**Background**

A specialist maker of radio-controlled aircraft sells through dealers to clubs and small aerial-survey teams. They need an unmanned single-rotor helicopter of the 600 class, with a glow engine. It must refuel in the field and be repairable from the dealer's shelf.

**Goals**

- Fly with 600 mm main blades at 1,800 rpm and carry a 0.5 kg payload beneath the body.
- Stay up for at least 8 minutes on one filling.
- Be flyable with no electronic stabilising in roll and pitch.
- After an engine stop, let the pilot land on the turning rotor with tail control.
- On loss of radio signal, bring the engine to idle and release the rotor.
- Let a person beside the machine stop the engine without electrical power.
- Travel in a case 1,400 x 300 x 450 mm inside, with blades attached.
- Let owners change blades, boom, gears and landing gear with hand tools.

**Constraints**

- Volume: 1,000 a year.
- Works cost: about €1,100 including engine and radio gear, for a shop price near €2,200.
- Dry mass: 4.5 kg at most.
- Landing: survive 3 g at full load on grass.
- Engine: the dealers' standard 8.2 cm³ two-stroke, 1.4 kW at 15,300 rpm, with lug holes at 44 x 17.5 mm. Its surface reaches 130 °C, and its silencer 200 °C.
- Starter: hand-held, with a 6 mm hexagon, used from above.
- Servos: standard size, 40 x 20 mm case, holes at 48 x 10 mm.
- Onboard supply: 7.4 V.
- Environment: outdoors, 0 to 40 °C, with methanol fuel and oily exhaust on every surface.

---

**What the brief loads onto the machine**

At the limits, take-off mass is 4.5 kg dry, 0.5 kg payload and about 0.45 kg fuel: 5.5 kg.

- Hover: 54 N over a 1.43 m² disc asks 54^1.5 / √(2 x 1.2 x 1.43) = 214 W ideal. Blade drag adds about 250 W, so perhaps 550 W in practice, against the engine's 1.4 kW.
- Rotor torque: 1,400 W / 188.5 rad/s = 7.4 N m.
- Blade pull: 0.155 kg x 0.38 m x 188.5² = 2.1 kN.
- Landing: 5.5 x 9.81 x 3 = 162 N.

**1. Engine upright, one gear pair to the rotor**

A horizontal crankshaft would need a bevel pair. With the crankshaft up, one spur pair does the work: 15,300 / 1,800 = 8.5, so 20 teeth drive 170. Module 0.7 puts the engine 66.5 mm ahead of the main shaft. Module 0.8 would give the gear a tip radius of 68.8 mm, and it would strike the tail take-off shaft, 66 mm behind. At 0.7 the gap is 3.3 mm.

The gear is moulded acetal, 12 mm wide. Its teeth carry 7.4 / 0.0595 = 124 N, about 32 MPa at the root; their life when warm has to be tested. The pinion is steel.

**2. Two places where the drive lets go**

A centrifugal clutch stands 0.15 mm off its liner at idle, so idling releases the rotor. A one-way roller bearing in the main gear's hub lets the rotor overrun a dead engine. The tail gear is bolted to the rotor's side of that bearing, so the tail still turns and steers.

The M3 cross bolt through the 10 mm shaft carries 740 N a side, which over 5.0 mm² is 147 MPa in shear.

**3. Flat side frames instead of a moulded tub**

A tub needs a large mould, and one crack scraps it. Two flat frames, 60 mm apart on milled blocks, can be cut from sheet and replaced singly. Carbon plate would be lighter but dearer. 1.9 mm 7075 sheet matches 2 mm of carbon plate in bending: 72 x 1.9³ against about 60 x 2³. Slots with 0.6 mm of travel at the engine and boom clamp set both gear meshes.

**4. A flybar, so that roll and pitch need no electronics**

An electronic system would remove the flybar and its linkage, but the brief rules it out. A 440 mm flybar with paddles steadies the blades through mixing arms.

Three servos work the swashplate directly at 120°, which saves a mechanical mixer. Turning all three by 23° lifts it 8.6 mm and gives 11° of collective pitch. With an estimated 1 N m on each blade, both the same way, each servo sees about 0.32 N m, against 0.8 rated.

**5. Holding 2.1 kN at each blade**

- Each 7075 grip turns on two radial bearings and a thrust bearing, on an 8 mm hardened spindle.
- The M4 end screw carries 2,100 / 8.8 = 239 MPa, plus the grip's own small pull. Its class and tightening aren't set yet, and its fatigue has to be worked out.
- One shanked class 12.9 M4 bolt holds each blade and lets it fold. Its bending stress is estimated at 420 MPa, still to be tested.
- Moulded composite blades would need heated tools. A beech spar with a cedar trailing edge is routed instead. A 45 g brass bar in the nose brings the balance to about 30% of the chord.

**6. Tail drive through the boom**

The tail rotor must give 7.4 / 0.819 = 9 N. A shaft would need two bevel pairs. A toothed belt twists a quarter turn inside the 22.2 mm boom, with about 0.7 mm to the wall. The 1,560 mm belt keeps the two rotors 21 mm apart in plan.

The tail turns at 1,800 x 180/40 = 8,100 rpm. Its servo gives 30° of pitch one way and 20° the other. Full pitch needs an estimated 0.35 N m, against 0.8 rated.

The 0.5 mm boom wall sees 33 MPa from tail thrust. Two braces hold the boom up in landings. They lie only 2.6° off it in plan, so side load isn't counted on them.

**7. Cooling, fuel and balance**

Hover brings no ram air. A 12-vane fan on the crankshaft blows through a shroud closed round cylinder and head.

The tank sits just behind the main shaft, so balance changes little as it empties. It bulges through both frames to hold about 0.5 litre. The battery, centred 210 mm forward, balances the tail. Empty, the machine is an estimated 10 mm tail-heavy; a payload 72 mm ahead of the shaft trims that. Without one it needs nose ballast, still to be designed.

**8. Landing gear that bends**

Nylon bows carry aluminium skids. The rear bow, nearer the centre of gravity, takes 72% of the landing load: 58 N a leg, or twice that if one skid lands alone. Over 63 mm, a bow 4.4 mm thick would then see about 164 MPa, and glass-filled nylon holds about 110 MPa when damp. The section is therefore 14 x 6 mm, for 164 x (4.4/6)² = 88 MPa, or 44 MPa on both skids. On one skid's heel, though, 38 mm behind the rear bow, leverage puts 162 x 235/197 = 193 N on that bow, for 145 MPa. The bows must grow to 8 mm, for 82 MPa.

**9. Wiring and stopping**

All servos stalled, with the radio, draw 7.9 A from a 10 A rail. Leads run along the frames in ten snap-in clips, about 5 mm clear of the gears. The receiver's failsafe sets the throttle to idle. A pinch clip on the fuel hose, outside the right frame, stops the engine by hand.

**Making, at 1,000 a year**

- Side frames: laser-cut and anodised. The tank's shield is laser-cut from plain aluminium sheet.
- Trays and fins: routed phenolic laminate.
- Blocks, arms and grips: milled or turned aluminium, with plain faces and tapped holes.
- Shafts: alloy steel, or bearing steel for the start shaft, hardened and ground.
- Bows, fan, shroud, boom clamp, paddles and tail blades: moulded PA6-GF30, with draft where walls stand deep.
- Two large gears: moulded acetal, then reamed. The small take-off gear is hobbed.
- Tank: blow-moulded HDPE.
- Canopy: two vacuum-formed PETG halves, trimmed and glued.
- Boom, braces, skids: drawn tube.
- Bought: engine, silencer, servos, radio, battery, belt, bearings, ball links and fasteners.

**Assembly and service**

1. Fit two servos, the tank shield's four posts and the bearing blocks to the left frame.
2. Slide in the gear stack and lower the main shaft through it.
3. Close the boom clamp round the take-off shaft and belt; fit it.
4. Raise the engine, with fan, clutch and shroud, from below.
5. Add tank, trays and two cross blocks; close with the right frame, which carries the other three servos.
6. Fit base plate, bows and skids; tie in the aerial sleeve; fit tank shield and silencer.
7. Fit boom, fins, braces and tail; draw the boom back to tension the belt.
8. Slide on swashplate and washout, then the head; snap on the links, and fit the third cross block with the guide for the swashplate's pin.
9. Fit blades and canopy.

The engine comes out downward once silencer, throttle arm, start coupling and the base plate with its landing gear are off, and its frame screws, hose and sensor lead are free.

**Check against the brief**

- 600 mm blades at 1,800 rpm: met by the gear ratio.
- Payload 0.5 kg: met on power; handling to be tested. The base plate's front bar takes it, but the model has no holder yet.
- 8 minutes: to be tested. The tank allows about 60 mL a minute.
- Refuelling in the field: to be tried, by pump through the feed hose, pulled off at the carburettor.
- Spares from the dealer's shelf: not shown; the list has to be agreed with the dealers.
- No electronics in roll and pitch: met in layout; steadiness to be tested.
- Landing without engine: met in the drive layout; to be flown.
- Lost signal: to be tested. The clutch should let go below an estimated 4,300 rpm.
- Stop without power: met at idle, when the rotor stands, by the fuel clip. At flying speed the clip lies under the turning blades, out of safe reach, so there the target is missed. A spring-shut clamp must replace it, held open by a pin that a hooked rod can draw at skid height from outside the blades, and that can't shake out.
- Case: met. Folded, it measures about 1,236 x 221 x 405 mm.
- Hand-tool repair: met in layout. Glue would keep owners from moving the three rod guides to a new boom, or the aerial sleeve to a new bow, so screws clamp the guides, and polyester tape ties the sleeve to a peg on each bow. Brace tubes are glued to their ends and change as units, as does the take-off gear with its shaft and pressed bearings.
- Works cost: not costed; every piece has to be priced against the €1,100 before release. Sheet frames, wooden blades, stock tube and repeated pieces serve it.
- Dry mass: budget 3.45 kg; blades and frames may bring it to 3.9 kg. To be weighed against 4.5.
- 3 g landing: missed on one heel, at 145 MPa against about 110 MPa, until the bows are 8 mm thick. Then to be drop-tested, since thicker bows are stiffer, and pass on more shock.
- Engine, starter, servo and 7.4 V interfaces: met, by lug holes at 44 x 17.5 mm, a 6.05 mm hexagon socket facing up, servo windows of 40.6 x 20.6 mm with holes at 48 x 10 mm, and a two-cell battery.
- Heat, fuel and weather: to be tested. The tank stands 9 mm from the silencer, and the cooling flow is only estimated. HDPE melts near 130 °C, so a 0.8 mm aluminium shield stands between them, about 4 mm from each. The tank's wall must be measured behind it at full power.

Weak spots, all open:

- The throttle has no return spring, so a flat battery in flight would leave it where it is. The regulator board therefore brings it to idle once the battery has stayed below 6.6 V for two seconds. Whether the servos can still land the machine from there has to be tested. A supply that breaks at once still leaves the throttle where it is; a backup cell for board and throttle servo must be added.
- Two pairs of plugs on the regulator board can be swapped and must be checked at first switch-on, until one of each pair is changed for a type that fits nowhere else.
- At full combined control, the two links on each mixing arm pass about 1 mm apart. The arm's end, cranked down 2 mm, must go lower.

**Next**

1. Before release: the fuel stop, since people can be hurt without it. The spring's force on the hose, the pin's pull and its hold against shaking, and the way from the pin down to skid height have to be worked out. The model below doesn't have it yet.
2. Also before release: the tests of the tank's wall behind its shield and of the low-battery idle.
3. Also before release: the 8 mm bows and their drop test, the backup cell, the new plugs, the mixing arms, the spindle's end screws, the nose ballast and the payload's holder.

design.py (build123d, millimetres) builds the pieces and their assembly, and ends with product, the parts list, where each made piece names the folder of its shop programs. Part 1 of 4:

FILE: design.py
"""Unmanned 600-class helicopter with a glow engine and a flybar head. X is starboard, Y forward, Z up the main shaft."""

import functools
import math
from collections import defaultdict
from contextlib import contextmanager

from build123d import *


X, Y, Z = Vector(1, 0, 0), Vector(0, 1, 0), Vector(0, 0, 1)
CRANK_THREAD = 6.35  # 1/4-28 UNF
PITCH = {2: 0.4, 2.5: 0.45, 3: 0.5, 4: 0.7, 6: 1.0, CRANK_THREAD: 0.907, 10: 1.0}
LEAD_IN, THIN_WALL = 0.3, 1
TIGHT, SEAT_TIGHT, BOND = 0.02, 0.01, 0.03  # press fits, N7 seats for bearings, and the play of a seat for retaining compound

# Stations
BOOM_Z, SWASH_Z, FLYBAR_Z, SPINDLE_Z, TOP_Z = 205, 290, 361, 383, 405
ROTOR_ANGLE, TAIL_ANGLE = 12, 55

# Gears and belt
MAIN_MODULE, MAIN_TEETH, PINION_TEETH, MAIN_FACE, MAIN_GEAR_Z = 0.7, 170, 20, 12, 184
TAIL_MODULE, TAIL_TEETH, TAKEOFF_TEETH, TAIL_FACE, TAIL_GEAR_Z = 0.6, 180, 40, 6, 171
BACKLASH, MESH_SLOT, GEAR_WEB, GEAR_SCREW_R = 0.07, 0.6, 3, 16
BELT_PITCH, BELT_LENGTH, BELT_WIDTH, BELT_BACK, PULLEY_TEETH, PULLEY_D, PULLEY_HALF = 3, 1560, 6, 1.2, 18, 16.4, 12
ENGINE_Y = MAIN_MODULE * (MAIN_TEETH + PINION_TEETH) / 2
TAKEOFF_Y = -TAIL_MODULE * (TAIL_TEETH + TAKEOFF_TEETH) / 2
TAIL_Y = TAKEOFF_Y - (BELT_LENGTH - BELT_PITCH * PULLEY_TEETH) / 2

# Ball bearings as bore, outside, width
BEARINGS = {"6800": (10, 19, 5), "6705": (25, 32, 4), "MR148": (8, 14, 4), "MR117": (7, 11, 3), "MR105": (5, 10, 4), "MR85": (5, 8, 2.5), "MR63": (3, 6, 2.5)}

# Ball links, 4.8 mm
BALL_D, BALL_RISE, STUD_THREAD, EYE_D, EYE_T, EYE_LENGTH, EYE_SOLID = 4.8, 5.5, 3, 7.6, 2, 10.8, 4
SEAT_D = BALL_D + 0.06
LINK_RODS = {"Pitch rod": 12, "Cradle rod": 34, "Servo rod": 44, "Throttle rod": 47, "Mixing rod": 61, "Tail pushrod": 684}
BUSH_D, BUSH_LENGTH, LINK_BOSS = 3, 3.2, 3
RADIUS_BORE, RADIUS_BOSS, RADIUS_BOSS_D, RADIUS_BUSH = 4, 8, 7, 8.1
ARM_T, SPACER_T = 6, 1

# Standard servo: case 40 x 20, holes 48 x 10
SERVO_L, SERVO_W, SERVO_SHAFT, SERVO_DEPTH, SERVO_LUG, SERVO_HOLES = 40, 20, 10, 29.5, 2.5, (48, 10)
HORN, TAIL_HORN, HORN_TOP, HORN_T = 22, 18, 13.5, 3
NUT_PLATE = (16, 6, 3)
LUG_HOLE, CUSHION, CUSHION_D, EYELET_D, EYELET_RIM = 4.4, 1, 6.5, 3.4, 0.4  # the grommets and eyelets that come with each servo

# Side frames, as (y, z)
INSIDE, FRAME_T, PLATE, FRAME_Z = 30, 1.9, 2, 52
OUTSIDE = INSIDE + FRAME_T
FRAME_OUTLINE = [(-75, FRAME_Z), (154, FRAME_Z), (157, 84), (196, 94), (196, 122), (176, 140), (172, 192), (88, 214), (56, 259), (-30, 259), (-44, 264), (-68, 264),
                 (-100, 248), (-133, 228), (-133, 184), (-126, 172), (-105, 122), (-91, 100), (-82, 72)]
GEAR_WINDOW = [(-62, 163), (-12, 163), (-12, 153), (12, 153), (12, 163), (62, 163), (62, 193), (-62, 193)]  # both gears stand out through it
FRAME_WINDOWS = [(80, 138, 60, 126, 8), (-38, -18, 143, 157, 6), (-28, 20, 210, 240, 8), (18, 82, 140, 154, 6), (30, 42, 66, 124, 5)]
FRAME_WINDOWS += [(154, 184, 108, 122, 5), (90, 150, 142, 149, 3), (-64, -34, 204, 220, 5), (106, 150, 184, 192, 3)]
BLOCK_L, BLOCK_T, BLOCK_SCREW, BLOCK_ZS = 26, 8, 8, (200, 250)
CLUTCH_BLOCK_Z, CLUTCH_BLOCK_T = 196, 14
CROSS_W, CROSS_T, CROSS_SCREW, CROSS_HOLE = 13, 8, 3.2, 18
GUIDE_BLOCK, GUIDE_PIN, GUIDE_T = (-68, 254.5), 26, 3
BRACE_FOOT, FRONT_POST, SWITCH_AT = (-83, 100), (160, 152), (147, 76)
REAR_POST = (GUIDE_BLOCK[0], GUIDE_BLOCK[1] + CROSS_SCREW)
POST_D, POST_LENGTH, BASE_PITCH = 6.35, 18, 58
RADIO_TRAY_Z, RADIO_RAIL_Y, BATTERY_TRAY_Z, BATTERY_RAIL_Y, TRAY_HALF = 182, 151, 102, 174, INSIDE - 0.1
RAIL, RAIL_L, RAIL_FRAME_SCREW, RAIL_TRAY_SCREW = 6.35, 40, 10, 16
RAIL_X = INSIDE - RAIL / 2
BOARD_Y, BOARD_SIZE, BOARD_HOLES, BOARD_T, BOARD_RISE = 110, (52, 40), (44, 32), 1.6, 5
SOCKETS = {"battery": (-12, 14), "supply": (0, 14), "switch": (12, 14), "sensor": (-12, -14), "throttle servo": (0, -14), "throttle channel": (12, -14)}
WIRE_WAY, WIRE_WAY_X, WIRE_WAY_Y = (18, 12), 13, 139  # it passes a 2-way JST VH plug, 7.9 x 10.5
RECEIVER, RECEIVER_Y, GYRO, GYRO_Y, FOAM_PAD = (44, 27, 14), 163.5, (27, 27, 20), 166, (25, 25, 2)
STRAP_T, STRAP_W, RADIO_STRAP_W, RADIO_STRAP_Y = 1.2, 16, 10, 168
LEAD_Z, LEAD_OFF, CLIP_HOLE = 197, 6.5, 3.2
SERVO_CLIPS, TAIL_CLIP, SENSOR_CLIPS, SWITCH_CLIP = [(y, LEAD_Z) for y in (-22, 22, 92)], (-72, LEAD_Z), [(60, 131), (90, 131)], (146, 120)
# The battery lies in the nose, to balance the tail
BATTERY, BATTERY_Y, SHELF_W, STRAP_YS = (40, 100, 36), 210, 41, (214, 240)

# Swashplate and the servos, as (y, z, way the case points)
SWASH_R, SWASH_DROP, INNER_R, SERVO_Z = 42, 9, 23, 236
SIDE_SERVO = (SWASH_R / 2 + HORN, SERVO_Z, -90)
REAR_SERVO = (-SWASH_R - HORN, SERVO_Z, 180)
PUSHROD_Z = 175
TAIL_SERVO = (-103, PUSHROD_Z - TAIL_HORN, -65)
THROTTLE_SERVO = (122, 165, 180)
SERVO_STAND = INSIDE - CUSHION - SERVO_LUG - HORN_TOP - BALL_RISE

# Landing gear
BOW_YS, TRACK, SKID_D, SKID_WALL, SKID_Z, BOW_W, BOW_T, BOW_TOP, BOW_KNEE = (-55, 142), 190, 9.525, 0.9, 7.5, 14, 6, 50, 52
SKID_TAIL, SKID_STRAIGHT, SKID_BEND_R, SKID_BEND, SKID_NOSE, SKID_SCREW = -93, 249, 40, 22, 20, 6
AERIAL_EYE, AERIAL_D, AERIAL_ENDS = (47, 37.4), 3.175, (152, -260)
PEG_RISE, PEG_R, PEG_L, AERIAL_STRAP = 3, 1.2, 5, (4, 0.8)  # the peg on each bow that the aerial tube is tied to, and the tape's width and thickness

# Tank
TANK_Y, TANK_Z, TANK_L, TANK_H, TANK_HALF, TANK_STEP, TANK_WALL, RIM, NECK_D, NECK_H, HOSE_D = -26, 103, 96, 58, 44, 5, 1.2, 1.5, 24, 8, 5
# The shield between tank and muffler, as (rear, front, bottom, top), and its posts as (y, z)
SHIELD, SHIELD_T, SHIELD_HOLES = (-76, 30, 56, 146), 0.8, [(-50, 142), (10, 142), (-35, 60), (10, 60)]

# Engine, lugs 44 x 17.5, and its cooling
CYLINDER_Z, CARB, HUB_Z, LUG_HOLES, EXHAUST_Y, EXHAUST_SCREW = 80, (94, 115), 128, (44, 17.5), 100, 14
MOUNT_DEPTH, MOUNT_H, MOUNT_SCREWS = 23, 30, [(48, 70), (48, 90)]
MUFFLER_X, MUFFLER_D, FUEL_NIPPLE, FUEL_WAY = -75, 44, Vector(18, 99, 108), Vector(1, -1, 0).normalized()
CRANK_SHANK, CRANK_STUD, CRANK_NUT = 6, 15, (10, 5.5)
FAN_D, FAN_VANES, FAN_VANE_H, FAN_SCREW_R, CLUTCH_SCREW_R, CLUTCH_SCREW_ANGLE, CLUTCH_Z, BELL_Z, PINION_Z = 52, 12, 10.5, 17, 11, 159, 151, 152, 167.5
PILOT_D, PILOT_L, STARTER_CLUTCH = 16, 2.5, (6, 10, 12)
SHROUD_WALL, SHROUD_SCREWS, SHROUD_TOP, SHROUD_INLET = 1.5, [(104, 136), (126, 136)], 18.5, 44
COWL_REAR, COWL_LEG, COWL_FRONT, COWL_ROOF, COWL_END, COWL_HALF = 14, 45.5, 68.5, -24, -66, 21.5  # from the top of the engine's nose

# Boom and tail
BOOM_D, BOOM_WALL, BOOM_FRONT, BOOM_REAR = 22.225, 0.5, -90, -786
CLAMP_POSTS = [*[(y, BOOM_Z + z) for y in (-97, -125) for z in (-16, 16)], (-77.5, 156), (-77.5, 219)]  # four round the boom, one at each bearing
FIN_CLAMP_Y, FIN_CLAMP_L, FIN_CLAMP_TOP, FIN_CLAMP_LUG, FIN_SCREW, BRACE_DROP = -535, 10, 14, 11, 9, 18
BRACE_D, BRACE_TAB, BRACE_FLAT, BRACE_REACH, BRACE_SOCKET = 5, 3, 15, 18, 12
GUIDE_YS, GUIDE_SCREW, GUIDE_EAR = (-325, -480, -635), 15.5, 4
CASE, CASE_L, CASE_PLATE, CASE_SEAT, CASE_SCREW, CASE_POST = 26, 30, 2.5, 3, 9.5, 16
CASE_PLATE_Y, CASE_BRACKET_Y, CASE_FIN_HOLES, CASE_PINCH = 5, 14, [(21, -CASE_SCREW), (21, CASE_SCREW)], (20, 15.5)
FIN_OUTLINE = [(-858, 34), (-832, 36), (-800, 70), (-716, 196), (-724, 218), (-711, 247), (-736, 259), (-766, 238), (-774, 220), (-774, 191), (-795, 191)]
FIN_WINDOWS = [[(-790, 182), (-744, 182), (-766, 148), (-804, 145)], [(-808, 134), (-773, 137), (-806, 87), (-826, 85)], [(-756, 235), (-735, 250), (-721, 244), (-732, 224), (-758, 224)]]
STAB_OUTLINE = [(0, 20), (16, 14), (56, -26), (56, -44), (16, -26), (0, -26)]
STAB_WINDOW = [(20, 1), (49, -28), (49, -34), (20, -20)]
TAIL_HUB_X, SLIDER_X, YOKE_X, TAIL_BALL, TAIL_BOLT_R, TAIL_R, TAIL_CHORD = 51, 26.5, 34, 11.5, 33, 120, 28
CRANK_SHORT, BRACKET_T = 22, 4.5
RING_D, RING_GROOVE, FORK_PIN, FORK_PRONG, FORK_T, FORK_ANGLE, FORK_SCREWS = 17, 2.05, (2, 6), 4, 5, 20, (12, 17)

# Rotor head: U runs along the blades, V along the flybar
SHAFT_D, SHAFT_Z, GEAR_BOLT_Z, HEAD_BOLT_Z, SHAFT_TOP, SLEEVE_Z = 10, 155, 161.5, 343, 352, 157
SLIDE_D, SLIDE_Z = SHAFT_D - 0.04, 263  # above the collar the shaft is ground under size, so that swash ball and washout slide on it
HUB_U, HUB_V, HUB_BOTTOM, HUB_TOP, HUB_REACH, PHASE_PIN = 9.5, 9, 335, 393, 22, 5.5
GRIP_U, GRIP_D, GRIP_FLAT, FORK_FLAT, GRIP_SCREWS, BOLT_R, ROOT_T = 24, 22, 10, 9.5, (31, 36.5), 75, 12
BLADE_L, CHORD, BOLT_CHORD, BLADE_LAND, ROOT_W, SPAR_W, SCARF = 600, 55, 15, 6, 26, 20, (112, 150)
WEIGHT, WEIGHT_AT, WEIGHT_PLAY = (440, 4, 3), (145, -8.5), 0.2
BLADE_BOLTS = {"Main blade bolt": (4, 27, 18.5), "Tail blade bolt": (3, 19, 12.5)}  # thread, length, plain shank
CARRIER_U, CARRIER_V, CARRIER_H, MIX_PIVOT, MIX_GRIP, MIX_SWASH, MIX_DROP = 6, 58, 9, 52, 23, 36, 2
CRADLE_BALL, CRADLE_BOSS, FLYBAR_L, PADDLE_R, PADDLE_SPAN, PADDLE_CHORD = 20, 7, 440, 200, 80, 45
WASHOUT_V, WASHOUT_BALL, RADIUS_LINK = 9.5, 15, 26
WASHOUT_Z = SWASH_Z + RADIUS_LINK
MIX_U = CARRIER_U + SPACER_T + ARM_T + BALL_RISE
PITCH_V = MIX_PIVOT - MIX_GRIP

# Canopy: sections as (y, half width, bottom, widest line, top), and the line that its rear is trimmed to, as (y, z)
CANOPY_ROWS = [(-95, 52, 110, 226, 330), (-40, 59, 92, 208, 322), (20, 65, 78, 188, 298), (80, 63, 70, 168, 268), (140, 57, 68, 148, 234), (200, 44, 72, 130, 193),
               (250, 30, 82, 120, 160), (278, 20, 93, 116, 138), (291, 10, 104, 114, 124), (295, 4, 110, 114, 118)]
CANOPY_TRIM = [(-86, 271), (-84, 246), (-40, 226), (20, 181), (82, 136), (160, 108), (204, 88), (204, 40), (320, 40), (320, 320), (90, 320), (78, 266), (-40, 275)]
CANOPY_WALL, CANOPY_FULL, GROMMET_HOLE = 1.5, 2.4, 6

# Turned pieces: steps of (diameter, length) from z = 0 up, outside and inside; an inside of 0 is solid
SPACER_OUT, SPACER_IN = [(POST_D, 2 * INSIDE)], [(3, 8), (0, 2 * INSIDE - 16), (3, 8)]
CASE_POST_OUT, CASE_POST_IN = [(POST_D, CASE)], [(2.5, 7), (0, CASE - 14), (2.5, 7)]
SHIELD_POST_OUT, SHIELD_POST_IN = [(POST_D, 16)], [(3, 16)]
POST_OUT, POST_IN = [(3, 6.4), (2.3, 1.6), (POST_D, POST_LENGTH)], [(0, POST_LENGTH), (3, 8)]
FAN_HUB_OUT, FAN_HUB_IN = [(40, 3), (28, 20)], [(CRANK_THREAD + 0.01, 7), (PILOT_D, 16)]
CLUTCH_OUT, CLUTCH_IN = [(PILOT_D - 0.02, PILOT_L), (39.7, 8), (14, 1.5)], [(STARTER_CLUTCH[1] - TIGHT, STARTER_CLUTCH[2])]
BELL_OUT, BELL_IN = [(46, 11), (18, 12)], [(42, 9), (10 - SEAT_TIGHT, 4), (9, 1), (10, 9)]
LINER_OUT, LINER_IN = [(41.95, 8)], [(40, 8)]
PINION_OUT, PINION_IN = [(10, 5.5), (8.6, 2), (12, 2), (MAIN_MODULE * (PINION_TEETH + 2), 15), (12, 4), (10, 5)], [(5.5, 33.5)]
START_OUT = [(STARTER_CLUTCH[0], 12), (5, 59)]
COUPLING_OUT, COUPLING_IN = [(6.4, 1), (12, 19)], [(5.02, 10), (6, 10)]
ONE_WAY, HUB_BUSH_L = (12, 18, 16), 2.5
GEAR_HUB_OUT, GEAR_HUB_IN = [(24, 5.5), (39, 4), (24, 11.5)], [(17.97, ONE_WAY[2] + 2 * HUB_BUSH_L)]
HUB_BUSH_OUT, HUB_BUSH_IN = [(ONE_WAY[1], HUB_BUSH_L)], [(ONE_WAY[0] + 0.03, HUB_BUSH_L)]
SLEEVE_OUT, SLEEVE_IN = [(12, 37.2), (15, 1.3)], [(10.03, 38.5)]
COLLAR_OUT, COLLAR_IN = [(12.5, 1), (18, 6)], [(10.02, 7)]
TAKEOFF_OUT, TAIL_SHAFT_OUT = [(5, 64)], [(5, 73)]
TAKEOFF_GEAR_OUT, TAKEOFF_GEAR_IN = [(6.4, 0.5), (20, 6), (TAIL_MODULE * (TAKEOFF_TEETH + 2), 7)], [(5.02, 13.5)]
PULLEY_OUT, PULLEY_IN = [(6.4, 1), (12, 6.5), (20, 1), (PULLEY_D, 7), (12, 1.5), (6.4, 7)], [(5.02, 2 * PULLEY_HALF)]
FLANGE_OUT, FLANGE_IN = [(20, 1)], [(11.93, 1)]
SLIDER_OUT, SLIDER_IN = [(8.2, 1), (7, 14)], [(5.03, 15)]
TAIL_HUB_OUT, TAIL_HUB_IN = [(5, 15.2), (6, 1), (11, 10), (6, 1), (5, 15.2)], [(3, 9), (0, 24.4), (3, 9)]
TAIL_GRIP_OUT, TAIL_GRIP_IN = [(14, 32)], [(8 - SEAT_TIGHT, 2.5), (6.6, 6), (8 - SEAT_TIGHT, 2.7), (10.1, 20.8)]
SPINDLE_OUT, SPINDLE_IN = [(8, 98)], [(4, 12), (0, 74), (4, 12)]
GRIP_OUT, GRIP_IN = [(GRIP_D, 62)], [(14 - SEAT_TIGHT, 4), (10.6, 11), (14 - SEAT_TIGHT, 4), (14.5, 43)]
GRIP_SPACER_OUT, GRIP_SPACER_IN = [(10, 11)], [(8.1, 11)]
PIVOT_SPACER_OUT, PIVOT_SPACER_IN = [(4.2, SPACER_T)], [(3.1, SPACER_T)]
BUSH_OUT, BUSH_IN = [(BUSH_D, BUSH_LENGTH)], [(2.05, BUSH_LENGTH)]
RADIUS_BUSH_OUT, RADIUS_BUSH_IN = [(RADIUS_BORE - 0.03, RADIUS_BUSH)], [(2.05, RADIUS_BUSH)]
BLADE_BUSH_OUT, BLADE_BUSH_IN = [(6.35, ROOT_T - 0.2)], [(4.1, ROOT_T - 0.2)]
BUTTON_OUT, BUTTON_IN = [(9, 8), (27, 4)], [(3.2, 9), (6, 3)]
SWASH_INNER_OUT, SWASH_INNER_IN = [(25 - BOND, 4), (27, 2.5), (36, 7)], [(18, 7), (19.05, 6.5)]
BRACE_END_OUT, BRACE_END_IN = [(7.938, 35)], [(0, 35 - BRACE_SOCKET), (BRACE_D + 0.1, BRACE_SOCKET)]


# ---------------------------------------------------------------- features that many pieces share

def at(point, axis=Z, x=None):
    """A place whose z runs along axis."""
    return Plane(origin=point, z_dir=axis, x_dir=x).location if x is not None else Plane(origin=point, z_dir=axis).location


def polar(r, degrees):
    return r * math.cos(math.radians(degrees)), r * math.sin(math.radians(degrees))


def length_of(steps):
    return sum(length for _, length in steps)


def rod(d, start, end, mode=Mode.ADD):
    start, end = Vector(start), Vector(end)
    with Locations(at((start + end) / 2, end - start)):
        Cylinder(d / 2, (end - start).length, mode=mode)


def block(xs, ys, zs, mode=Mode.ADD):
    with Locations((sum(xs) / 2, sum(ys) / 2, sum(zs) / 2)):
        Box(abs(xs[1] - xs[0]), abs(ys[1] - ys[0]), abs(zs[1] - zs[0]), mode=mode)


def drill(d, depth, out, *mouths):
    """Holes that go in at these points of a face that looks along out."""
    for mouth in mouths:
        rod(d, mouth, Vector(mouth) - out * depth, Mode.SUBTRACT)


def tap(d, depth, out, *mouths):
    """Blind threads, with the core hole two pitches deeper."""
    drill(d, depth, out, *mouths)
    drill(d - PITCH[d], depth + 2 * PITCH[d], out, *mouths)


def seat(d, depth, out, mouth):
    """A bearing seat with its lead-in."""
    drill(d, depth, out, mouth)
    with Locations(at(Vector(mouth) - out * LEAD_IN / 2, out)):
        Cone(d / 2 - 0.01, d / 2 + LEAD_IN, LEAD_IN, mode=Mode.SUBTRACT)


def outline(points, radius=0.0):
    """A closed outline with its corners rounded."""
    turn = sum(a[0] * b[1] - b[0] * a[1] for a, b in zip(points, points[1:] + points[:1]))
    with BuildSketch(mode=Mode.PRIVATE) as sketch:
        Polygon(*(points if turn > 0 else points[::-1]), align=None)
        if radius:
            fillet(sketch.vertices(), radius)
    return sketch.sketch


def lever(*eyes):
    """The outline of an arm round its eyes, each (x, y, radius), from the first to each of the others."""
    (x0, y0, r0), *ends = eyes
    with BuildSketch(mode=Mode.PRIVATE) as sketch:
        for x, y, r in eyes:
            with Locations((x, y)):
                Circle(r)
        for x, y, r in ends:
            heading, spread = math.degrees(math.atan2(y - y0, x - x0)), math.degrees(math.acos((r0 - r) / math.hypot(x - x0, y - y0)))
            (ax, ay), (bx, by) = polar(1, heading - spread), polar(1, heading + spread)
            Polygon((x0 + r0 * ax, y0 + r0 * ay), (x + r * ax, y + r * ay), (x + r * bx, y + r * by), (x0 + r0 * bx, y0 + r0 * by), align=None)
    return sketch.sketch


def contour(steps, inside=False):
    """The (radius, z) line of a stepped diameter, with a lead-in where a sound end or mouth has room for one."""
    points, z = [], 0
    for d, length in steps:
        points += [(d / 2, z), (d / 2, z + length)]
        z += length
    for end, way, (d, length) in ((0, 1, steps[0]), (-1, -1, steps[-1])):
        if d >= 5 and length >= 2:
            r, z = points[end]
            corner = [(r + (LEAD_IN if inside else -LEAD_IN), z), (r, z + way * LEAD_IN)]
            points = corner + points[1:] if way > 0 else points[:-1] + corner[::-1]
    return points


def turn(outside, inside=None, z=0.0):
    """Revolves a stepped piece about Z. A blind end hole of a thread's size is tapped; thin walls keep square mouths."""
    inside = inside or [(0, length_of(outside))]
    outer, inner = contour(outside), contour(inside, True)
    if min(outside[k][0] - inside[k][0] for k in (0, -1)) < 2 * THIN_WALL:
        inner = [(d / 2, length_of(inside[:k + n])) for k, (d, _) in enumerate(inside) for n in (0, 1)]
    revolve(Plane.XZ * outline([(r, h + z) for r, h in outer + inner[::-1]]), Axis.Z)
    for (d, depth), (behind, _), out, mouth in ((inside[0], inside[1 % len(inside)], -Z, z), (inside[-1], inside[-2 % len(inside)], Z, z + length_of(outside))):
        if d in PITCH and not behind:
            tap(d, depth, out, (0, 0, mouth))


def turned(outside, inside=None):
    with BuildPart() as piece:
        turn(outside, inside)
    return piece.part


def gear_outline(module, teeth):
    """20 degree involute teeth, the first on +X."""
    pitch_r = module * teeth / 2
    base, root, tip = pitch_r * math.cos(math.radians(20)), pitch_r - 1.25 * module, pitch_r + module
    involute = lambda r: math.sqrt(max(r * r / base ** 2 - 1, 0)) - math.acos(min(base / r, 1))
    half = lambda r: math.degrees((math.pi * module / 2 - BACKLASH) / 2 / pitch_r + involute(pitch_r) - involute(r))
    start = max(base, root)
    flank, edges = (start, (start + tip) / 2, tip), []
    for k in range(teeth):
        a, b = 360 * k / teeth, 360 * (k + 1) / teeth
        edges += [Edge.make_three_point_arc(*(polar(r, a + side * half(r)) for r in flank)) for side in (-1, 1)]
        gap = [polar(start, a + half(start)), polar(root, a + half(start)), polar(root, b - half(start)), polar(start, b - half(start))]
        edges += [Edge.make_line(p, q) for p, q in [(polar(tip, a - half(tip)), polar(tip, a + half(tip))), *zip(gap, gap[1:])] if math.dist(p, q) > 1e-6]
    face = Face(Wire(edges))
    return face if face.normal_at().Z > 0 else -face


def aerofoil_half(s, chord, thick, tail):
    """Half the thickness of a symmetric NACA section at s behind its nose."""
    c = min(max(s / chord, 0), 1)
    return 5 * (thick - 0.3 * tail) * (0.2969 * math.sqrt(c) - 0.126 * c - 0.3516 * c ** 2 + 0.2843 * c ** 3 - 0.1036 * c ** 4) + c * tail / 2


def aerofoil(chord, thick, nose, tail=0.8):
    """The section, its nose at x = -nose."""
    stations = [chord * (k / 12) ** 2 for k in range(13)]
    upper, lower = ([Vector(s - nose, side * aerofoil_half(s, chord, thick, tail)) for s in stations] for side in (1, -1))
    return Face(Wire([Edge.make_spline(upper[::-1] + lower[1:], parameters=list(range(25))), Edge.make_line(lower[-1], upper[-1])]))


def servo_place(station, x=0.0, out=X):
    """Where a servo's output axis passes the top of its lugs."""
    y, z, way = station
    return at((x, y, z), out, (0, *polar(1, way)))


def servo_holes():
    return [(SERVO_L / 2 - SERVO_SHAFT + a * SERVO_HOLES[0] / 2, b * SERVO_HOLES[1] / 2) for a in (-1, 1) for b in (-1, 1)]


# ---------------------------------------------------------------- airframe

BLOCK_HOLES = [(y, z) for z in BLOCK_ZS for y in (-BLOCK_SCREW, BLOCK_SCREW)]
CLUTCH_HOLES = [(ENGINE_Y + y, CLUTCH_BLOCK_Z + CLUTCH_BLOCK_T / 2) for y in (-BLOCK_SCREW, BLOCK_SCREW)]
FOOT_HOLES = [(y + step, FRAME_Z + CROSS_T / 2) for y in BOW_YS for step in (-CROSS_SCREW, CROSS_SCREW)]
GUIDE_HOLE = (GUIDE_BLOCK[0], GUIDE_BLOCK[1] - CROSS_SCREW)
RAIL_HOLES = [(y + way * RAIL_FRAME_SCREW, z - RAIL / 2) for y, z in ((RADIO_RAIL_Y, RADIO_TRAY_Z), (BATTERY_RAIL_Y, BATTERY_TRAY_Z)) for way in (-1, 1)]


def make_side_frame():  # 7075 sheet, as stiff in bending as 2 mm carbon plate
    """Drawn flat: x is the airframe's Y, y its Z."""
    with BuildPart() as frame:
        with BuildSketch():
            add(outline(FRAME_OUTLINE, 4))
            add(outline(GEAR_WINDOW, 2.5), mode=Mode.SUBTRACT)
            for y0, y1, z0, z1, radius in FRAME_WINDOWS:
                with Locations(((y0 + y1) / 2, (z0 + z1) / 2)):
                    RectangleRounded(y1 - y0, z1 - z0, radius, mode=Mode.SUBTRACT)
            with Locations((TANK_Y, TANK_Z)):
                RectangleRounded(TANK_L + 2 * RIM, TANK_H + 2 * RIM, 10 + RIM, mode=Mode.SUBTRACT)
            for y, z, way in (SIDE_SERVO, REAR_SERVO, TAIL_SERVO, THROTTLE_SERVO):
                with Locations(Pos(y, z) * Rot(0, 0, way)):
                    with Locations((SERVO_L / 2 - SERVO_SHAFT, 0)):
                        RectangleRounded(SERVO_L + 0.6, SERVO_W + 0.6, 1.7, mode=Mode.SUBTRACT)
                    with Locations(*servo_holes()):
                        Circle(2.7 / 2, mode=Mode.SUBTRACT)
            with Locations(*RAIL_HOLES):
                Circle(2.7 / 2, mode=Mode.SUBTRACT)
            with Locations(*SERVO_CLIPS, TAIL_CLIP, *SENSOR_CLIPS, SWITCH_CLIP):
                Circle(CLIP_HOLE / 2, mode=Mode.SUBTRACT)
            # Engine and boom clamp slide in slots, to set the mesh of both gears
            with Locations(*CLUTCH_HOLES, *MOUNT_SCREWS, *SHROUD_SCREWS, *CLAMP_POSTS):
                SlotCenterToCenter(MESH_SLOT, 3.3, mode=Mode.SUBTRACT)
            with Locations(*BLOCK_HOLES, *FOOT_HOLES, *SHIELD_HOLES, GUIDE_HOLE, REAR_POST, FRONT_POST, BRACE_FOOT):
                Circle(3.2 / 2, mode=Mode.SUBTRACT)
            with Locations(SWITCH_AT):
                Circle(6.2 / 2, mode=Mode.SUBTRACT)
        extrude(amount=FRAME_T)
    return frame.part


def make_base_plate():
    rear, front = BOW_YS[0] - 11, BOW_YS[1] + 11
    with BuildPart() as plate:
        with BuildSketch():
            with Locations((0, (rear + front) / 2)):
                RectangleRounded(2 * OUTSIDE, front - rear, 5)
                with GridLocations(0, BASE_PITCH, 1, 3):
                    RectangleRounded(38, 46, 10, mode=Mode.SUBTRACT)
            with Locations(*[(x, y) for x in (-CROSS_HOLE, CROSS_HOLE) for y in BOW_YS]):
                Circle(3.2 / 2, mode=Mode.SUBTRACT)
        extrude(amount=PLATE)
    return plate.part


def tray_holes(y):
    return [(side * RAIL_X, y + way * RAIL_TRAY_SCREW) for side in (-1, 1) for way in (-1, 1)]


def make_tray_rail():
    """A square bar along y, tapped upward for a tray and across for a side frame."""
    with BuildPart() as rail:
        Box(RAIL, RAIL_L, RAIL)
        for way in (-1, 1):
            drill(2.5, RAIL, Z, (0, way * RAIL_TRAY_SCREW, RAIL / 2))
            drill(2.5, RAIL, X, (RAIL / 2, way * RAIL_FRAME_SCREW, 0))
    return rail.part


def board_holes():
    return [(a * BOARD_HOLES[0] / 2, b * BOARD_HOLES[1] / 2) for a in (-1, 1) for b in (-1, 1)]


def make_radio_tray():
    with BuildPart() as tray:
        with BuildSketch():
            edge = [(TRAY_HALF, 89), (TRAY_HALF, 172), (24, 180)]
            add(outline(edge + [(-x, y) for x, y in edge[::-1]], 2))
            with Locations(*tray_holes(RADIO_RAIL_Y)):
                Circle(2.7 / 2, mode=Mode.SUBTRACT)
            with Locations((0, BOARD_Y)):
                with Locations(*board_holes()):
                    Circle(2.7 / 2, mode=Mode.SUBTRACT)
                RectangleRounded(30, 26, 6, mode=Mode.SUBTRACT)
            for side in (-1, 1):
                with Locations((side * WIRE_WAY_X, WIRE_WAY_Y)):
                    RectangleRounded(*WIRE_WAY, 2, mode=Mode.SUBTRACT)
                with Locations((side * RECEIVER[0] / 2, RADIO_STRAP_Y)):
                    SlotCenterToCenter(RADIO_STRAP_W, 3.4, rotation=90, mode=Mode.SUBTRACT)
        extrude(amount=PLATE)
    return tray.part


def make_battery_tray():
    with BuildPart() as tray:
        with BuildSketch():
            edge = [(TRAY_HALF, 152), (TRAY_HALF, 195), (SHELF_W / 2, 204), (SHELF_W / 2, BATTERY_Y + BATTERY[1] / 2)]
            add(outline(edge + [(-x, y) for x, y in edge[::-1]], 1.7))
            with Locations(*tray_holes(BATTERY_RAIL_Y)):
                Circle(2.7 / 2, mode=Mode.SUBTRACT)
            with Locations((0, 182), (0, 236)):
                RectangleRounded(18, 26, 6, mode=Mode.SUBTRACT)
        extrude(amount=PLATE)
    return tray.part


def make_swash_guide():
    """Drawn flat about the middle of its cross block; y is up."""
    middle = SWASH_Z - GUIDE_BLOCK[1]
    with BuildPart() as guide:
        with BuildSketch():
            add(outline([(-23, -6), (23, -6), (23, 4), (5, 12), (5, middle + 32), (-5, middle + 32), (-5, 12), (-23, 4)], 3))
            with Locations((0, middle)):
                SlotCenterToCenter(52, 2.1, rotation=90, mode=Mode.SUBTRACT)
            with Locations((-CROSS_HOLE, 0), (CROSS_HOLE, 0)):
                Circle(3.2 / 2, mode=Mode.SUBTRACT)
        extrude(amount=GUIDE_T)
    return guide.part


def frame_threads(ys, z, depth=7):
    for side in (-1, 1):
        tap(3, depth, X * side, *[(side * INSIDE, y, z) for y in ys])


def make_cross_block():
    with BuildPart() as cross:
        with BuildSketch():
            RectangleRounded(2 * INSIDE, CROSS_W, 1)
            SlotOverall(26, 7, mode=Mode.SUBTRACT)
        extrude(amount=CROSS_T)
        drill(3, CROSS_T, Z, *[(x, 0, CROSS_T) for x in (-CROSS_HOLE, CROSS_HOLE)])
        frame_threads((-CROSS_SCREW, CROSS_SCREW), CROSS_T / 2)
    return cross.part


def block_outline():
    with BuildSketch(mode=Mode.PRIVATE) as sketch:
        RectangleRounded(2 * INSIDE, BLOCK_L, 1)
        with Locations((-16.5, 0), (16.5, 0)):
            SlotOverall(18, 7, rotation=90, mode=Mode.SUBTRACT)
    return sketch.sketch


def make_bearing_block():
    _, outside, width = BEARINGS["6800"]
    with BuildPart() as holder:
        extrude(block_outline(), BLOCK_T)
        drill(17, BLOCK_T, Z, (0, 0, BLOCK_T))
        seat(outside - SEAT_TIGHT, width, Z, (0, 0, BLOCK_T))
        frame_threads((-BLOCK_SCREW, BLOCK_SCREW), BLOCK_T / 2)
    return holder.part


def make_clutch_block():
    with BuildPart() as holder:
        extrude(block_outline(), CLUTCH_BLOCK_T)
        drill(8.6, CLUTCH_BLOCK_T, -Z, (0, 0, 0))
        drill(17, 7, -Z, (0, 0, 0))
        for (_, outside, width), out, z in ((BEARINGS["6800"], -Z, 0), (BEARINGS["MR105"], Z, CLUTCH_BLOCK_T)):
            seat(outside - SEAT_TIGHT, width, out, (0, 0, z))
        frame_threads((-BLOCK_SCREW, BLOCK_SCREW), CLUTCH_BLOCK_T / 2)
    return holder.part


def lug_holes(y=0.0):
    return [(a * LUG_HOLES[0] / 2, y, b * LUG_HOLES[1] / 2) for a in (-1, 1) for b in (-1, 1)]


def make_engine_mount():
    """Its origin is where the crankshaft meets the cylinder's axis."""
    with BuildPart() as mount:
        with BuildSketch():
            with Locations((0, -MOUNT_DEPTH / 2)):
                RectangleRounded(2 * INSIDE, MOUNT_DEPTH, 1)
            Circle(18.5, mode=Mode.SUBTRACT)
        extrude(amount=MOUNT_H / 2, both=True)
        tap(3, 9, Y, *lug_holes())
        for y, z in MOUNT_SCREWS:
            frame_threads([y - ENGINE_Y], z - CYLINDER_Z)
    return mount.part


def make_frame_spacer():
    return turned(SPACER_OUT, SPACER_IN)


def make_canopy_post():
    return turned(POST_OUT, POST_IN)


def servo_bar(thick, hole):
    with BuildPart() as bar:
        with BuildSketch():
            SlotOverall(*NUT_PLATE[:2], rotation=90)
            with GridLocations(0, SERVO_HOLES[1], 1, 2):
                Circle(hole / 2, mode=Mode.SUBTRACT)
        extrude(amount=thick)
    return bar.part


def make_servo_nut_plate():
    return servo_bar(NUT_PLATE[2], 2.5)


def make_servo_spacer():
    return servo_bar(SERVO_STAND, 2.7)


BOW_BOSS = round(TRACK / 2 + SKID_D / 2 + SKID_SCREW, 1)


def make_landing_bow(drilled=True):
    """Drawn lying: y is the airframe's Z, and the mould opens along z."""
    foot = (TRACK / 2, SKID_Z)
    with BuildPart() as bow:
        with BuildSketch() as side:
            with BuildLine():
                FilletPolyline((-foot[0], foot[1]), (-BOW_KNEE, BOW_TOP - BOW_T / 2), (BOW_KNEE, BOW_TOP - BOW_T / 2), foot, radius=36)
                offset(amount=BOW_T / 2)
            make_face()
            for way in (-1, 1):
                with Locations((way * AERIAL_EYE[0], AERIAL_EYE[1])):
                    Circle(3.4)
                    Rectangle(2.6, 7, align=(Align.CENTER, Align.MIN))
                with Locations((way * foot[0], foot[1])):
                    Circle(SKID_Z)
        for way in (-1, 1):
            extrude(side.sketch, way * BOW_W / 2, taper=0.6)
        with Locations((-AERIAL_EYE[0], AERIAL_EYE[1] + PEG_RISE, BOW_W / 2 - 1)):
            Cone(PEG_R, PEG_R - 0.07, PEG_L + 1, align=(Align.CENTER, Align.CENTER, Align.MIN))
        for way in (-1, 1):
            rod(6, (way * foot[0], foot[1], 0), (way * BOW_BOSS, foot[1], 0))
            drill(SKID_D + 0.075, BOW_W, Z, (way * foot[0], foot[1], BOW_W / 2))
            drill(AERIAL_D + 0.125, BOW_W, Z, (way * AERIAL_EYE[0], AERIAL_EYE[1], BOW_W / 2))
            if drilled:
                drill(3.2, BOW_T + 2, Y, (way * CROSS_HOLE, BOW_TOP + 1, 0))
                drill(3, BOW_BOSS - foot[0], X * way, (way * BOW_BOSS, foot[1], 0))
    return bow.part


def make_skid():
    with BuildPart() as skid:
        with BuildLine(Plane.YZ) as path:
            straight = Line((0, 0), (SKID_STRAIGHT, 0))
            bend = JernArc(straight @ 1, straight % 1, SKID_BEND_R, SKID_BEND)
            PolarLine(bend @ 1, SKID_NOSE, SKID_BEND)
        with BuildSketch(Plane.XZ):
            Circle(SKID_D / 2)
            Circle(SKID_D / 2 - SKID_WALL, mode=Mode.SUBTRACT)
        sweep(path=path.line)
    return skid.part


def tank_body(inset):
    """The tank's skin, or the room inside it; the mould opens along z, and the neck points to +y."""
    core = INSIDE - RIM - inset
    with BuildPart(mode=Mode.PRIVATE) as body:
        for half, grow, edge in ((core, TANK_STEP, 3 - inset), (TANK_HALF - inset, 0.75, 8 - inset)):
            with BuildPart() as step:
                with BuildSketch() as plan:
                    RectangleRounded(TANK_L + 2 * (grow - inset), TANK_H + 2 * (grow - inset), 10 + grow - inset)
                for way in (-1, 1):
                    extrude(plan.sketch, way * half, taper=1.5)
                fillet(step.edges().group_by(Axis.Z)[0] + step.edges().group_by(Axis.Z)[-1], edge)
        shoulder = [e for e in body.edges() if abs(abs(e.center().Z) - core) < 0.01 and abs(e.center().X) < TANK_L / 2 + 0.5 and abs(e.center().Y) < TANK_H / 2 + 0.5 and e.length > 13]
        fillet([e for e in shoulder if Vertex(e @ 0.5).distance_to(step.part) < 0.01], 0.6 + inset)
        rod(NECK_D - 2 * inset, (0, 0, 0), (0, TANK_H / 2 + TANK_STEP + NECK_H + inset, 0))
        foot = [e for e in body.edges() if abs(math.hypot((e @ 0.3).X, (e @ 0.3).Z) - NECK_D / 2 + inset) < 0.01 and abs((e @ 0.3).Y - TANK_H / 2 - TANK_STEP + inset) < 0.5]
        fillet(foot, 3 + inset)
    return body.part


def make_tank():
    with BuildPart() as tank:
        add(tank_body(0))
        add(tank_body(TANK_WALL), mode=Mode.SUBTRACT)
    return tank.part


def make_tank_rim():
    with BuildPart() as rim:
        for grow, height in ((TANK_STEP + 1, RIM), (RIM, RIM + PLATE + 1)):
            with BuildSketch():
                RectangleRounded(TANK_L + 2 * grow, TANK_H + 2 * grow, 10 + grow)
                RectangleRounded(TANK_L - 0.2, TANK_H - 0.2, 9.9, mode=Mode.SUBTRACT)
            extrude(amount=height)
    return rim.part


def make_shield_post():
    return turned(SHIELD_POST_OUT, SHIELD_POST_IN)


def make_tank_shield():
    """Drawn flat: x is the airframe's Y, y its Z."""
    rear, front, low, high = SHIELD
    with BuildPart() as shield:
        with BuildSketch():
            with Locations(((rear + front) / 2, (low + high) / 2)):
                RectangleRounded(front - rear, high - low, 4)
            with Locations(*SHIELD_HOLES):
                Circle(3.2 / 2, mode=Mode.SUBTRACT)
        extrude(amount=SHIELD_T)
    return shield.part


def even(rows, count):
    """Rows at even steps, on curves that pass through the given ones."""
    steps = [math.hypot(b[0] - a[0], max(abs(v - u) for u, v in zip(a[1:], b[1:]))) for a, b in zip(rows, rows[1:])]
    rates = [[(v - u) / step for u, v in zip(a, b)] for a, b, step in zip(rows, rows[1:], steps)]
    slopes = [rates[0], *([2 * p * q / (p + q) if p * q > 0 else 0 for p, q in zip(a, b)] for a, b in zip(rates, rates[1:])), rates[-1]]
    spread = []
    for n in range(count):
        run, k = n * sum(steps) / (count - 1), 0
        while k < len(steps) - 1 and run > steps[k]:
            run, k = run - steps[k], k + 1
        t, h = run / steps[k], steps[k]
        spread.append([(1 - t) ** 2 * ((1 + 2 * t) * a + t * h * p) + t * t * ((3 - 2 * t) * b + (t - 1) * h * q) for a, b, p, q in zip(rows[k], rows[k + 1], slopes[k], slopes[k + 1])])
    return spread


@functools.cache
def canopy_body(inset):
    """The whole pod before trimming, lying on its side: x is the airframe's Y, y its Z. With inset, the room inside."""
    rows, sections = even(CANOPY_ROWS, 30), []
    for k, (x, half, low, mid, high) in enumerate(rows):
        before, after = rows[max(k - 1, 0)], rows[min(k + 1, len(rows) - 1)]
        wall = [min(inset * math.hypot(1, (after[i] - before[i]) / (after[0] - before[0])), 1.5 * inset) for i in (1, 2, 4)]
        if k == len(rows) - 1:
            x, wall = x - inset, [inset / 3] * 3
        points = []
        for angle in range(-90, 270, 15):
            across, up = (math.copysign(abs(v) ** (2 / CANOPY_FULL), v) for v in polar(1, angle))
            points.append((x, mid + up * (high - wall[2] - mid if up > 0 else mid - low - wall[1]), across * (half - wall[0])))
        sections.append(Wire([Edge.make_spline(points[-6:] + points[:-6], periodic=True, parameters=list(range(len(points) + 1)))]))
    return Solid.make_loft(sections)


def canopy_half(side):
    with BuildPart() as half:
        add(canopy_body(0))
        add(canopy_body(CANOPY_WALL), mode=Mode.SUBTRACT)
        extrude(outline(CANOPY_TRIM, 8), 80, mode=Mode.INTERSECT)
        drill(GROMMET_HOLE, 80, Z, *[(y, z, 80) for y, z in (REAR_POST, FRONT_POST)])
        if side < 0:
            mirror(about=Plane.YZ, mode=Mode.REPLACE)
    return half.part


def make_canopy_right():
    return canopy_half(1)


def make_canopy_left():
    return canopy_half(-1)


# ---------------------------------------------------------------- cooling, clutch and gears

def clutch_screws(z):
    return [(*polar(CLUTCH_SCREW_R, CLUTCH_SCREW_ANGLE + turn), z) for turn in (0, 180)]


def make_fan_hub():
    """Reamed for the crankshaft's plain shank. The crank nut sits in the bore above, which also centres the clutch."""
    with BuildPart() as hub:
        turn(FAN_HUB_OUT, FAN_HUB_IN)
        tap(3, 7, Z, *clutch_screws(length_of(FAN_HUB_OUT)))
        drill(2.5, 3, Z, *[(*polar(FAN_SCREW_R, a), 3) for a in (90, 270)])
    return hub.part


MAGNET_R = 23


def make_fan():
    with BuildPart() as fan:
        with BuildSketch():
            Circle(FAN_D / 2)
            Circle(FAN_HUB_OUT[1][0] / 2 + 0.05, mode=Mode.SUBTRACT)
        extrude(amount=2.5)
        with BuildSketch(Plane.XY.offset(2.5)):
            with PolarLocations(20.5, FAN_VANES, 180 / FAN_VANES):
                SlotOverall(10, 1.7)
        extrude(amount=FAN_VANE_H, taper=1)
        drill(2.7, 2.5, Z, *[(*polar(FAN_SCREW_R, a), 2.5) for a in (90, 270)])
        drill(4.15, 1.5, -Z, *[(x, 0, 0) for x in (-MAGNET_R, MAGNET_R)])
    return fan.part


CLUTCH_SLIT, CLUTCH_SLIT_R, CLUTCH_NECK, CLUTCH_SHOE, CLUTCH_ROOT = 2.4, 14.5, 1.5, 138, 150
CLUTCH_D, CLUTCH_T = CLUTCH_OUT[1]
CLUTCH_NECK_R = CLUTCH_D / 2 - CLUTCH_NECK - CLUTCH_SLIT / 2


def make_clutch():
    """Two shoes, each freed by a slit, hang on springy necks. At idle they stand 0.15 off the liner; from about 4300 rpm they swing out and grip it."""
    with BuildPart() as clutch:
        turn(CLUTCH_OUT, CLUTCH_IN, -PILOT_L)
        with BuildSketch():
            for start in (0, 180):
                SlotArc(Edge.make_circle(CLUTCH_SLIT_R, start_angle=start, end_angle=start + CLUTCH_SHOE), CLUTCH_SLIT)
                SlotArc(Edge.make_circle(CLUTCH_NECK_R, start_angle=start + CLUTCH_SHOE, end_angle=start + CLUTCH_ROOT), CLUTCH_SLIT)
                for angle, end in ((start, CLUTCH_SLIT_R + 8), (start + CLUTCH_SHOE, CLUTCH_NECK_R)):
                    SlotCenterPoint(polar((CLUTCH_SLIT_R + end) / 2, angle), polar(end, angle), CLUTCH_SLIT)
        extrude(amount=CLUTCH_T, mode=Mode.SUBTRACT)
        for d, depth in ((3.2, CLUTCH_T), (5.8, 3.2)):
            drill(d, depth, Z, *clutch_screws(CLUTCH_T))
    return clutch.part


def make_clutch_bell():
    with BuildPart() as bell:
        turn(BELL_OUT, BELL_IN)
        drill(6, 2, Z, *[(*polar(15, 60 * k), 11) for k in range(6)])
    return bell.part


def make_clutch_liner():
    return turned(LINER_OUT, LINER_IN)


PINION_FACE = (length_of(PINION_OUT[:3]), length_of(PINION_OUT[:4]))


def make_pinion():
    with BuildPart() as pinion:
        turn(PINION_OUT, PINION_IN)
        with BuildSketch(Plane.XY.offset(PINION_FACE[0])):
            Circle(10)
            add(gear_outline(MAIN_MODULE, PINION_TEETH), mode=Mode.SUBTRACT)
        extrude(amount=PINION_FACE[1] - PINION_FACE[0], mode=Mode.SUBTRACT)
    return pinion.part


FLAT = 0.4
START_FLATS, TAKEOFF_FLATS, TAIL_FLATS = [(63, 70)], [(37, 44)], [(5, 12), (64, 71)]


def flatted_shaft(steps, flats):
    """A ground shaft with flats on +x for its set screws."""
    with BuildPart() as shaft:
        turn(steps)
        for span in flats:
            block((steps[-1][0] / 2 - FLAT, 5), (-5, 5), span, Mode.SUBTRACT)
    return shaft.part


def make_start_shaft():
    return flatted_shaft(START_OUT, START_FLATS)


def make_start_coupling():
    """It takes a starter wand with a 6 mm hexagon."""
    with BuildPart() as coupling:
        turn(COUPLING_OUT, COUPLING_IN)
        with BuildSketch(Plane.XY.offset(12)):
            RegularPolygon(6.05 / 2, 6, major_radius=False)
        extrude(amount=8, mode=Mode.SUBTRACT)
        drill(3, 6, X, (6, 0, 5.5))
    return coupling.part


def shroud_body(inset):
    """Half the duct, about the top of the engine's nose: x is the airframe's Y, y its Z, and the mould opens along z.
    It leads the air down past the carburettor into a cowl that lies 1 off the fins of head and barrel, and is open only below them."""
    radius, end = INSIDE - 0.5 - inset, COWL_END - 8
    with BuildPart(mode=Mode.PRIVATE) as body:
        with BuildSketch() as duct:
            add(outline([(-32, -3), (COWL_LEG, -3), (COWL_LEG, end), (COWL_FRONT, end), (COWL_FRONT, SHROUD_TOP), (-32, SHROUD_TOP)], 4))
            if inset:
                offset(amount=-inset)
        extrude(duct.sketch, INSIDE, taper=1)
        extrude(Plane.XZ * lever((0, 0, radius), (76, 0, radius - 7)), 90, both=True, mode=Mode.INTERSECT)
        with BuildSketch() as cowl:
            add(outline([(COWL_REAR, COWL_ROOF), (COWL_REAR, end), (COWL_LEG + 10, end), (COWL_LEG + 10, COWL_ROOF)], 4))
            if inset:
                offset(amount=-inset)
        extrude(cowl.sketch, COWL_HALF - inset, taper=1)
        block((0, 80), (end - 1, COWL_END - inset), (0, INSIDE), Mode.SUBTRACT)
    return body.part


def shroud_half(side):
    with BuildPart() as half:
        add(shroud_body(0))
        for y, z in SHROUD_SCREWS:
            with Locations((y - ENGINE_Y, z - HUB_Z, 0)):
                Cone(3.7, 3.2, INSIDE, align=(Align.CENTER, Align.CENTER, Align.MIN))
        add(shroud_body(SHROUD_WALL), mode=Mode.SUBTRACT)
        drill(SHROUD_INLET, 6, Y, (0, SHROUD_TOP + 2, 0))
        # Room for the crankcase, the glow plug's driver and, on the left, the exhaust port
        drill(38, COWL_ROOF - 4 - COWL_END, -Y, (0, COWL_END, 0))
        drill(14, 4, X, (COWL_FRONT + 1, CYLINDER_Z - HUB_Z, 0))
        if side < 0:
            with BuildSketch(Plane.XY.offset(COWL_HALF - 2 * SHROUD_WALL)):
                with Locations((EXHAUST_Y - ENGINE_Y, COWL_END)):
                    RectangleRounded(17, 2 * (COWL_ROOF - 3.5 - COWL_END), 1.5)
            extrude(amount=3 * SHROUD_WALL, mode=Mode.SUBTRACT)
        drill(25, 6, Y, (0, 0, 0))
        drill(4, 6, Y, (-MAGNET_R, 0, 0))
        drill(2.3, 9, Z, *[(y - ENGINE_Y, z - HUB_Z, INSIDE) for y, z in SHROUD_SCREWS])
        if side < 0:
            mirror(about=Plane.YZ, mode=Mode.REPLACE)
    return half.part


def make_shroud_right():
    return shroud_half(1)


def make_shroud_left():
    return shroud_half(-1)


def gear_wheel(module, teeth, face, windows, window_d, window_r):
    """Rim and web of a moulded wheel, about its middle plane. Gives the ring of teeth that goes round them."""
    rim = module * (teeth / 2 - 1.25) - 2.5
    Cylinder(rim + 1, face)
    for way in (-1, 1):
        with Locations(at(Z * way * (face + GEAR_WEB) / 4, Z * way)):
            Cone(rim - 0.2, rim, (face - GEAR_WEB) / 2, mode=Mode.SUBTRACT)
    with PolarLocations(window_r, windows):
        Cylinder(window_d / 2, face, mode=Mode.SUBTRACT)
    with PolarLocations(rim - 6.5, windows, 180 / windows):
        Cylinder(3.5, face, mode=Mode.SUBTRACT)
    return Pos(0, 0, -face / 2) * Solid.extrude(Face(gear_outline(module, teeth).outer_wire(), [Wire.make_circle(rim + 0.5)]), Z * face)


def gear_screws(z):
    return [(*polar(GEAR_SCREW_R, 45 + 90 * k), z) for k in range(4)]


GEAR_BORE = GEAR_HUB_OUT[0][0] + 0.03


def make_main_gear(bore=GEAR_BORE):
    with BuildPart() as gear:
        teeth = gear_wheel(MAIN_MODULE, MAIN_TEETH, MAIN_FACE, 8, 21, 38)
        Cylinder(bore / 2, MAIN_FACE, mode=Mode.SUBTRACT)
        drill(2.7, GEAR_WEB, Z, *gear_screws(GEAR_WEB / 2))
        add(teeth)
    return gear.part


def make_gear_hub():
    with BuildPart() as hub:
        turn(GEAR_HUB_OUT, GEAR_HUB_IN)
        drill(2.5, 4, Z, *gear_screws(length_of(GEAR_HUB_OUT[:2])))
    return hub.part


def make_hub_bush():
    return turned(HUB_BUSH_OUT, HUB_BUSH_IN)


GEAR_BOSS, GEAR_BOSS_TOP = 9, 1.8


def make_tail_drive_gear(drilled=True):
    with BuildPart() as gear:
        teeth = gear_wheel(TAIL_MODULE, TAIL_TEETH, TAIL_FACE, 8, 20, 32)
        with BuildSketch() as boss:
            Circle(GEAR_BOSS + 0.7)
            Rectangle(30, 2 * GEAR_BOSS + 0.2, mode=Mode.INTERSECT)
        for height in (SLEEVE_Z - TAIL_GEAR_Z, GEAR_BOSS_TOP):
            extrude(boss.sketch, height, taper=0.6)
        for way in (-1, 1):
            with Locations(at(Z * way * 10, Z * way)):
                Cone(5.6, 5.85, 20, mode=Mode.SUBTRACT)
        if drilled:
            Cylinder(12.02 / 2, 40, mode=Mode.SUBTRACT)
            drill(3.1, 24, Y, (0, 12, GEAR_BOLT_Z - TAIL_GEAR_Z))
        add(teeth)
    return gear.part


def make_one_way_sleeve():
    with BuildPart() as sleeve:
        turn(SLEEVE_OUT, SLEEVE_IN)
        drill(3.1, 16, Y, (0, 8, GEAR_BOLT_Z - SLEEVE_Z))
    return sleeve.part


SHAFT_OUT, SHAFT_IN = [(SHAFT_D, SLIDE_Z - SHAFT_Z), (SLIDE_D, SHAFT_TOP - SLIDE_Z)], [(5.5, SHAFT_TOP - SHAFT_Z)]

def make_main_shaft():
    with BuildPart() as shaft:
        turn(SHAFT_OUT, SHAFT_IN)
        for d, z in ((3.1, GEAR_BOLT_Z), (4.1, HEAD_BOLT_Z)):
            drill(d, SHAFT_D + 2, Y, (0, SHAFT_D / 2 + 1, z - SHAFT_Z))
    return shaft.part


def make_shaft_collar():
    with BuildPart() as collar:
        turn(COLLAR_OUT, COLLAR_IN)
        drill(3, 18, X, (9, 0, 4))
    return collar.part


TAKEOFF_PIN, TAKEOFF_PIN_Z = (2, 18), 3.5


def make_takeoff_shaft():
    with BuildPart() as shaft:
        add(flatted_shaft(TAKEOFF_OUT, TAKEOFF_FLATS))
        drill(TAKEOFF_PIN[0], 6, X, (3, 0, BEARINGS["MR105"][2] + TAKEOFF_PIN_Z))
    return shaft.part


def make_takeoff_gear():
    """A spring pin runs through its hub and the shaft."""
    with BuildPart() as gear:
        turn(TAKEOFF_GEAR_OUT, TAKEOFF_GEAR_IN)
        with BuildSketch(Plane.XY.offset(TAKEOFF_FACE[0])):
            Circle(15)
            add(gear_outline(TAIL_MODULE, TAKEOFF_TEETH), mode=Mode.SUBTRACT)
        extrude(amount=TAKEOFF_FACE[1] - TAKEOFF_FACE[0], mode=Mode.SUBTRACT)
        drill(TAKEOFF_PIN[0], 22, X, (11, 0, TAKEOFF_PIN_Z))
    return gear.part


TAKEOFF_FACE = (length_of(TAKEOFF_GEAR_OUT[:2]), length_of(TAKEOFF_GEAR_OUT))
TAKEOFF_Z = TAIL_GEAR_Z - sum(TAKEOFF_FACE) / 2
PULLEY_FACE, PULLEY_SCREW, GROOVE_W = (length_of(PULLEY_OUT[:3]), length_of(PULLEY_OUT[:4])), 4.2, 2


def pulley_grooves():
    """Grooves for a 3M belt."""
    with BuildSketch(mode=Mode.PRIVATE) as sketch:
        with PolarLocations(PULLEY_D / 2 + 0.8, PULLEY_TEETH):
            SlotCenterToCenter(2, GROOVE_W)
    return sketch.sketch


def make_pulley():
    with BuildPart() as pulley:
        turn(PULLEY_OUT, PULLEY_IN)
        extrude(Pos(0, 0, PULLEY_FACE[0]) * pulley_grooves(), PULLEY_FACE[1] - PULLEY_FACE[0], mode=Mode.SUBTRACT)
        drill(3, 6, X, (6, 0, PULLEY_SCREW))
    return pulley.part


def make_pulley_flange():
    return turned(FLANGE_OUT, FLANGE_IN)


CLAMP_FRONT, CLAMP_REAR, CLAMP_SEATS, CLAMP_GAP = BOOM_FRONT - TAKEOFF_Y, -146 - TAKEOFF_Y, ((TAKEOFF_Z - BOOM_Z, -1, 0), (PULLEY_HALF, 1, 1.5)), 0.3
CLAMP_BOLTS = [(y - TAKEOFF_Y, z - BOOM_Z) for y, z in CLAMP_POSTS]
CLAMP_NOSE, CLAMP_WEB, CLAMP_RIB, CLAMP_SQUEEZE = (12, -48), 3, 8, 0.04
# Each bearing's arm: its web on the parting face, and the rib that stands on it
CLAMP_ARMS = [([(-23, -13), (-14.5, -13), (-14.5, -44), (16, -44), (16, -52), (-7, -54), (-17, -54), (-23, -46)], [(-23, -13), (-20.5, -13), (-15.5, -46), (-13.5, -47), (-14.5, -49), (-18, -47.5)]),
              ([(-23, 12.5), (0, 12.5), (0, 17), (-12, 19), (-23, 19)], [(-28, 14), (-14, 13), (-14, 15.5), (-28, 16.5)])]


def clamp_bores():
    """The seats of boom and bearings, and the bolts' holes."""
    _, bearing_d, bearing_w = BEARINGS["MR105"]
    with BuildPart(mode=Mode.PRIVATE) as bores:
        for face, way, lip in CLAMP_SEATS:
            rod(bearing_d - CLAMP_SQUEEZE, (0, face, 0), (0, face + way * bearing_w, 0))
            rod(bearing_d - 2, (0, face - way * lip, 0), (0, face + way * (bearing_w + 1.5), 0))
        with Locations(*CLAMP_BOLTS):
            Cone(1.9, 1.6, INSIDE, align=(Align.CENTER, Align.CENTER, Align.MIN))
        rod(3.2, (*CLAMP_NOSE, 0), (*CLAMP_NOSE, CLAMP_WEB))
        rod(BOOM_D, (CLAMP_REAR, 0, 0), (CLAMP_FRONT, 0, 0))
        rod(BOOM_D - 2 * BOOM_WALL, (CLAMP_FRONT, 0, 0), (CLAMP_FRONT + 2, 0, 0))
    return bores.part


def boom_clamp_half(side):
    """Drawn about the take-off shaft at the boom's height: x is the airframe's Y, y its Z, and the mould opens along z."""
    _, bearing_d, bearing_w = BEARINGS["MR105"]
    front, rear = CLAMP_FRONT, CLAMP_REAR
    with BuildPart() as half:
        extrude(outline([(rear, -14), (rear + 14, -20), (front + 2, -20), (front + 2, 20), (rear + 14, 20), (rear, 14)]), CLAMP_WEB)
        rod(BOOM_D + 5, (rear, 0, 0), (front + 2, 0, 0))
        for web, rib in CLAMP_ARMS:
            extrude(outline(web, 2), CLAMP_WEB)
            extrude(outline(rib), CLAMP_RIB, taper=1)
        for face, way, lip in CLAMP_SEATS:
            rod(bearing_d + 5, (0, face - way * lip, 0), (0, face + way * (bearing_w + 1.5), 0))
        with Locations(*CLAMP_BOLTS):
            Cone(4.1, 3.6, INSIDE, align=(Align.CENTER, Align.CENTER, Align.MIN))
        add(clamp_bores(), mode=Mode.SUBTRACT)
        # The halves meet round the bearings, and stay apart along the boom, so that the four bolts there squeeze it
        split(bisect_by=Plane.XY, keep=Keep.TOP)
        block((rear, front + 3), (-24, 24), (0, CLAMP_GAP / 2), Mode.SUBTRACT)
        if side < 0:
            mirror(about=Plane.YZ, mode=Mode.REPLACE)
    return half.part


def make_boom_clamp_right():
    return boom_clamp_half(1)


def make_boom_clamp_left():
    return boom_clamp_half(-1)


# ---------------------------------------------------------------- boom and tail

def tube(d, wall, length):
    with BuildPart() as piece:
        with BuildSketch():
            Circle(d / 2)
            Circle(d / 2 - wall, mode=Mode.SUBTRACT)
        extrude(amount=length)
    return piece.part
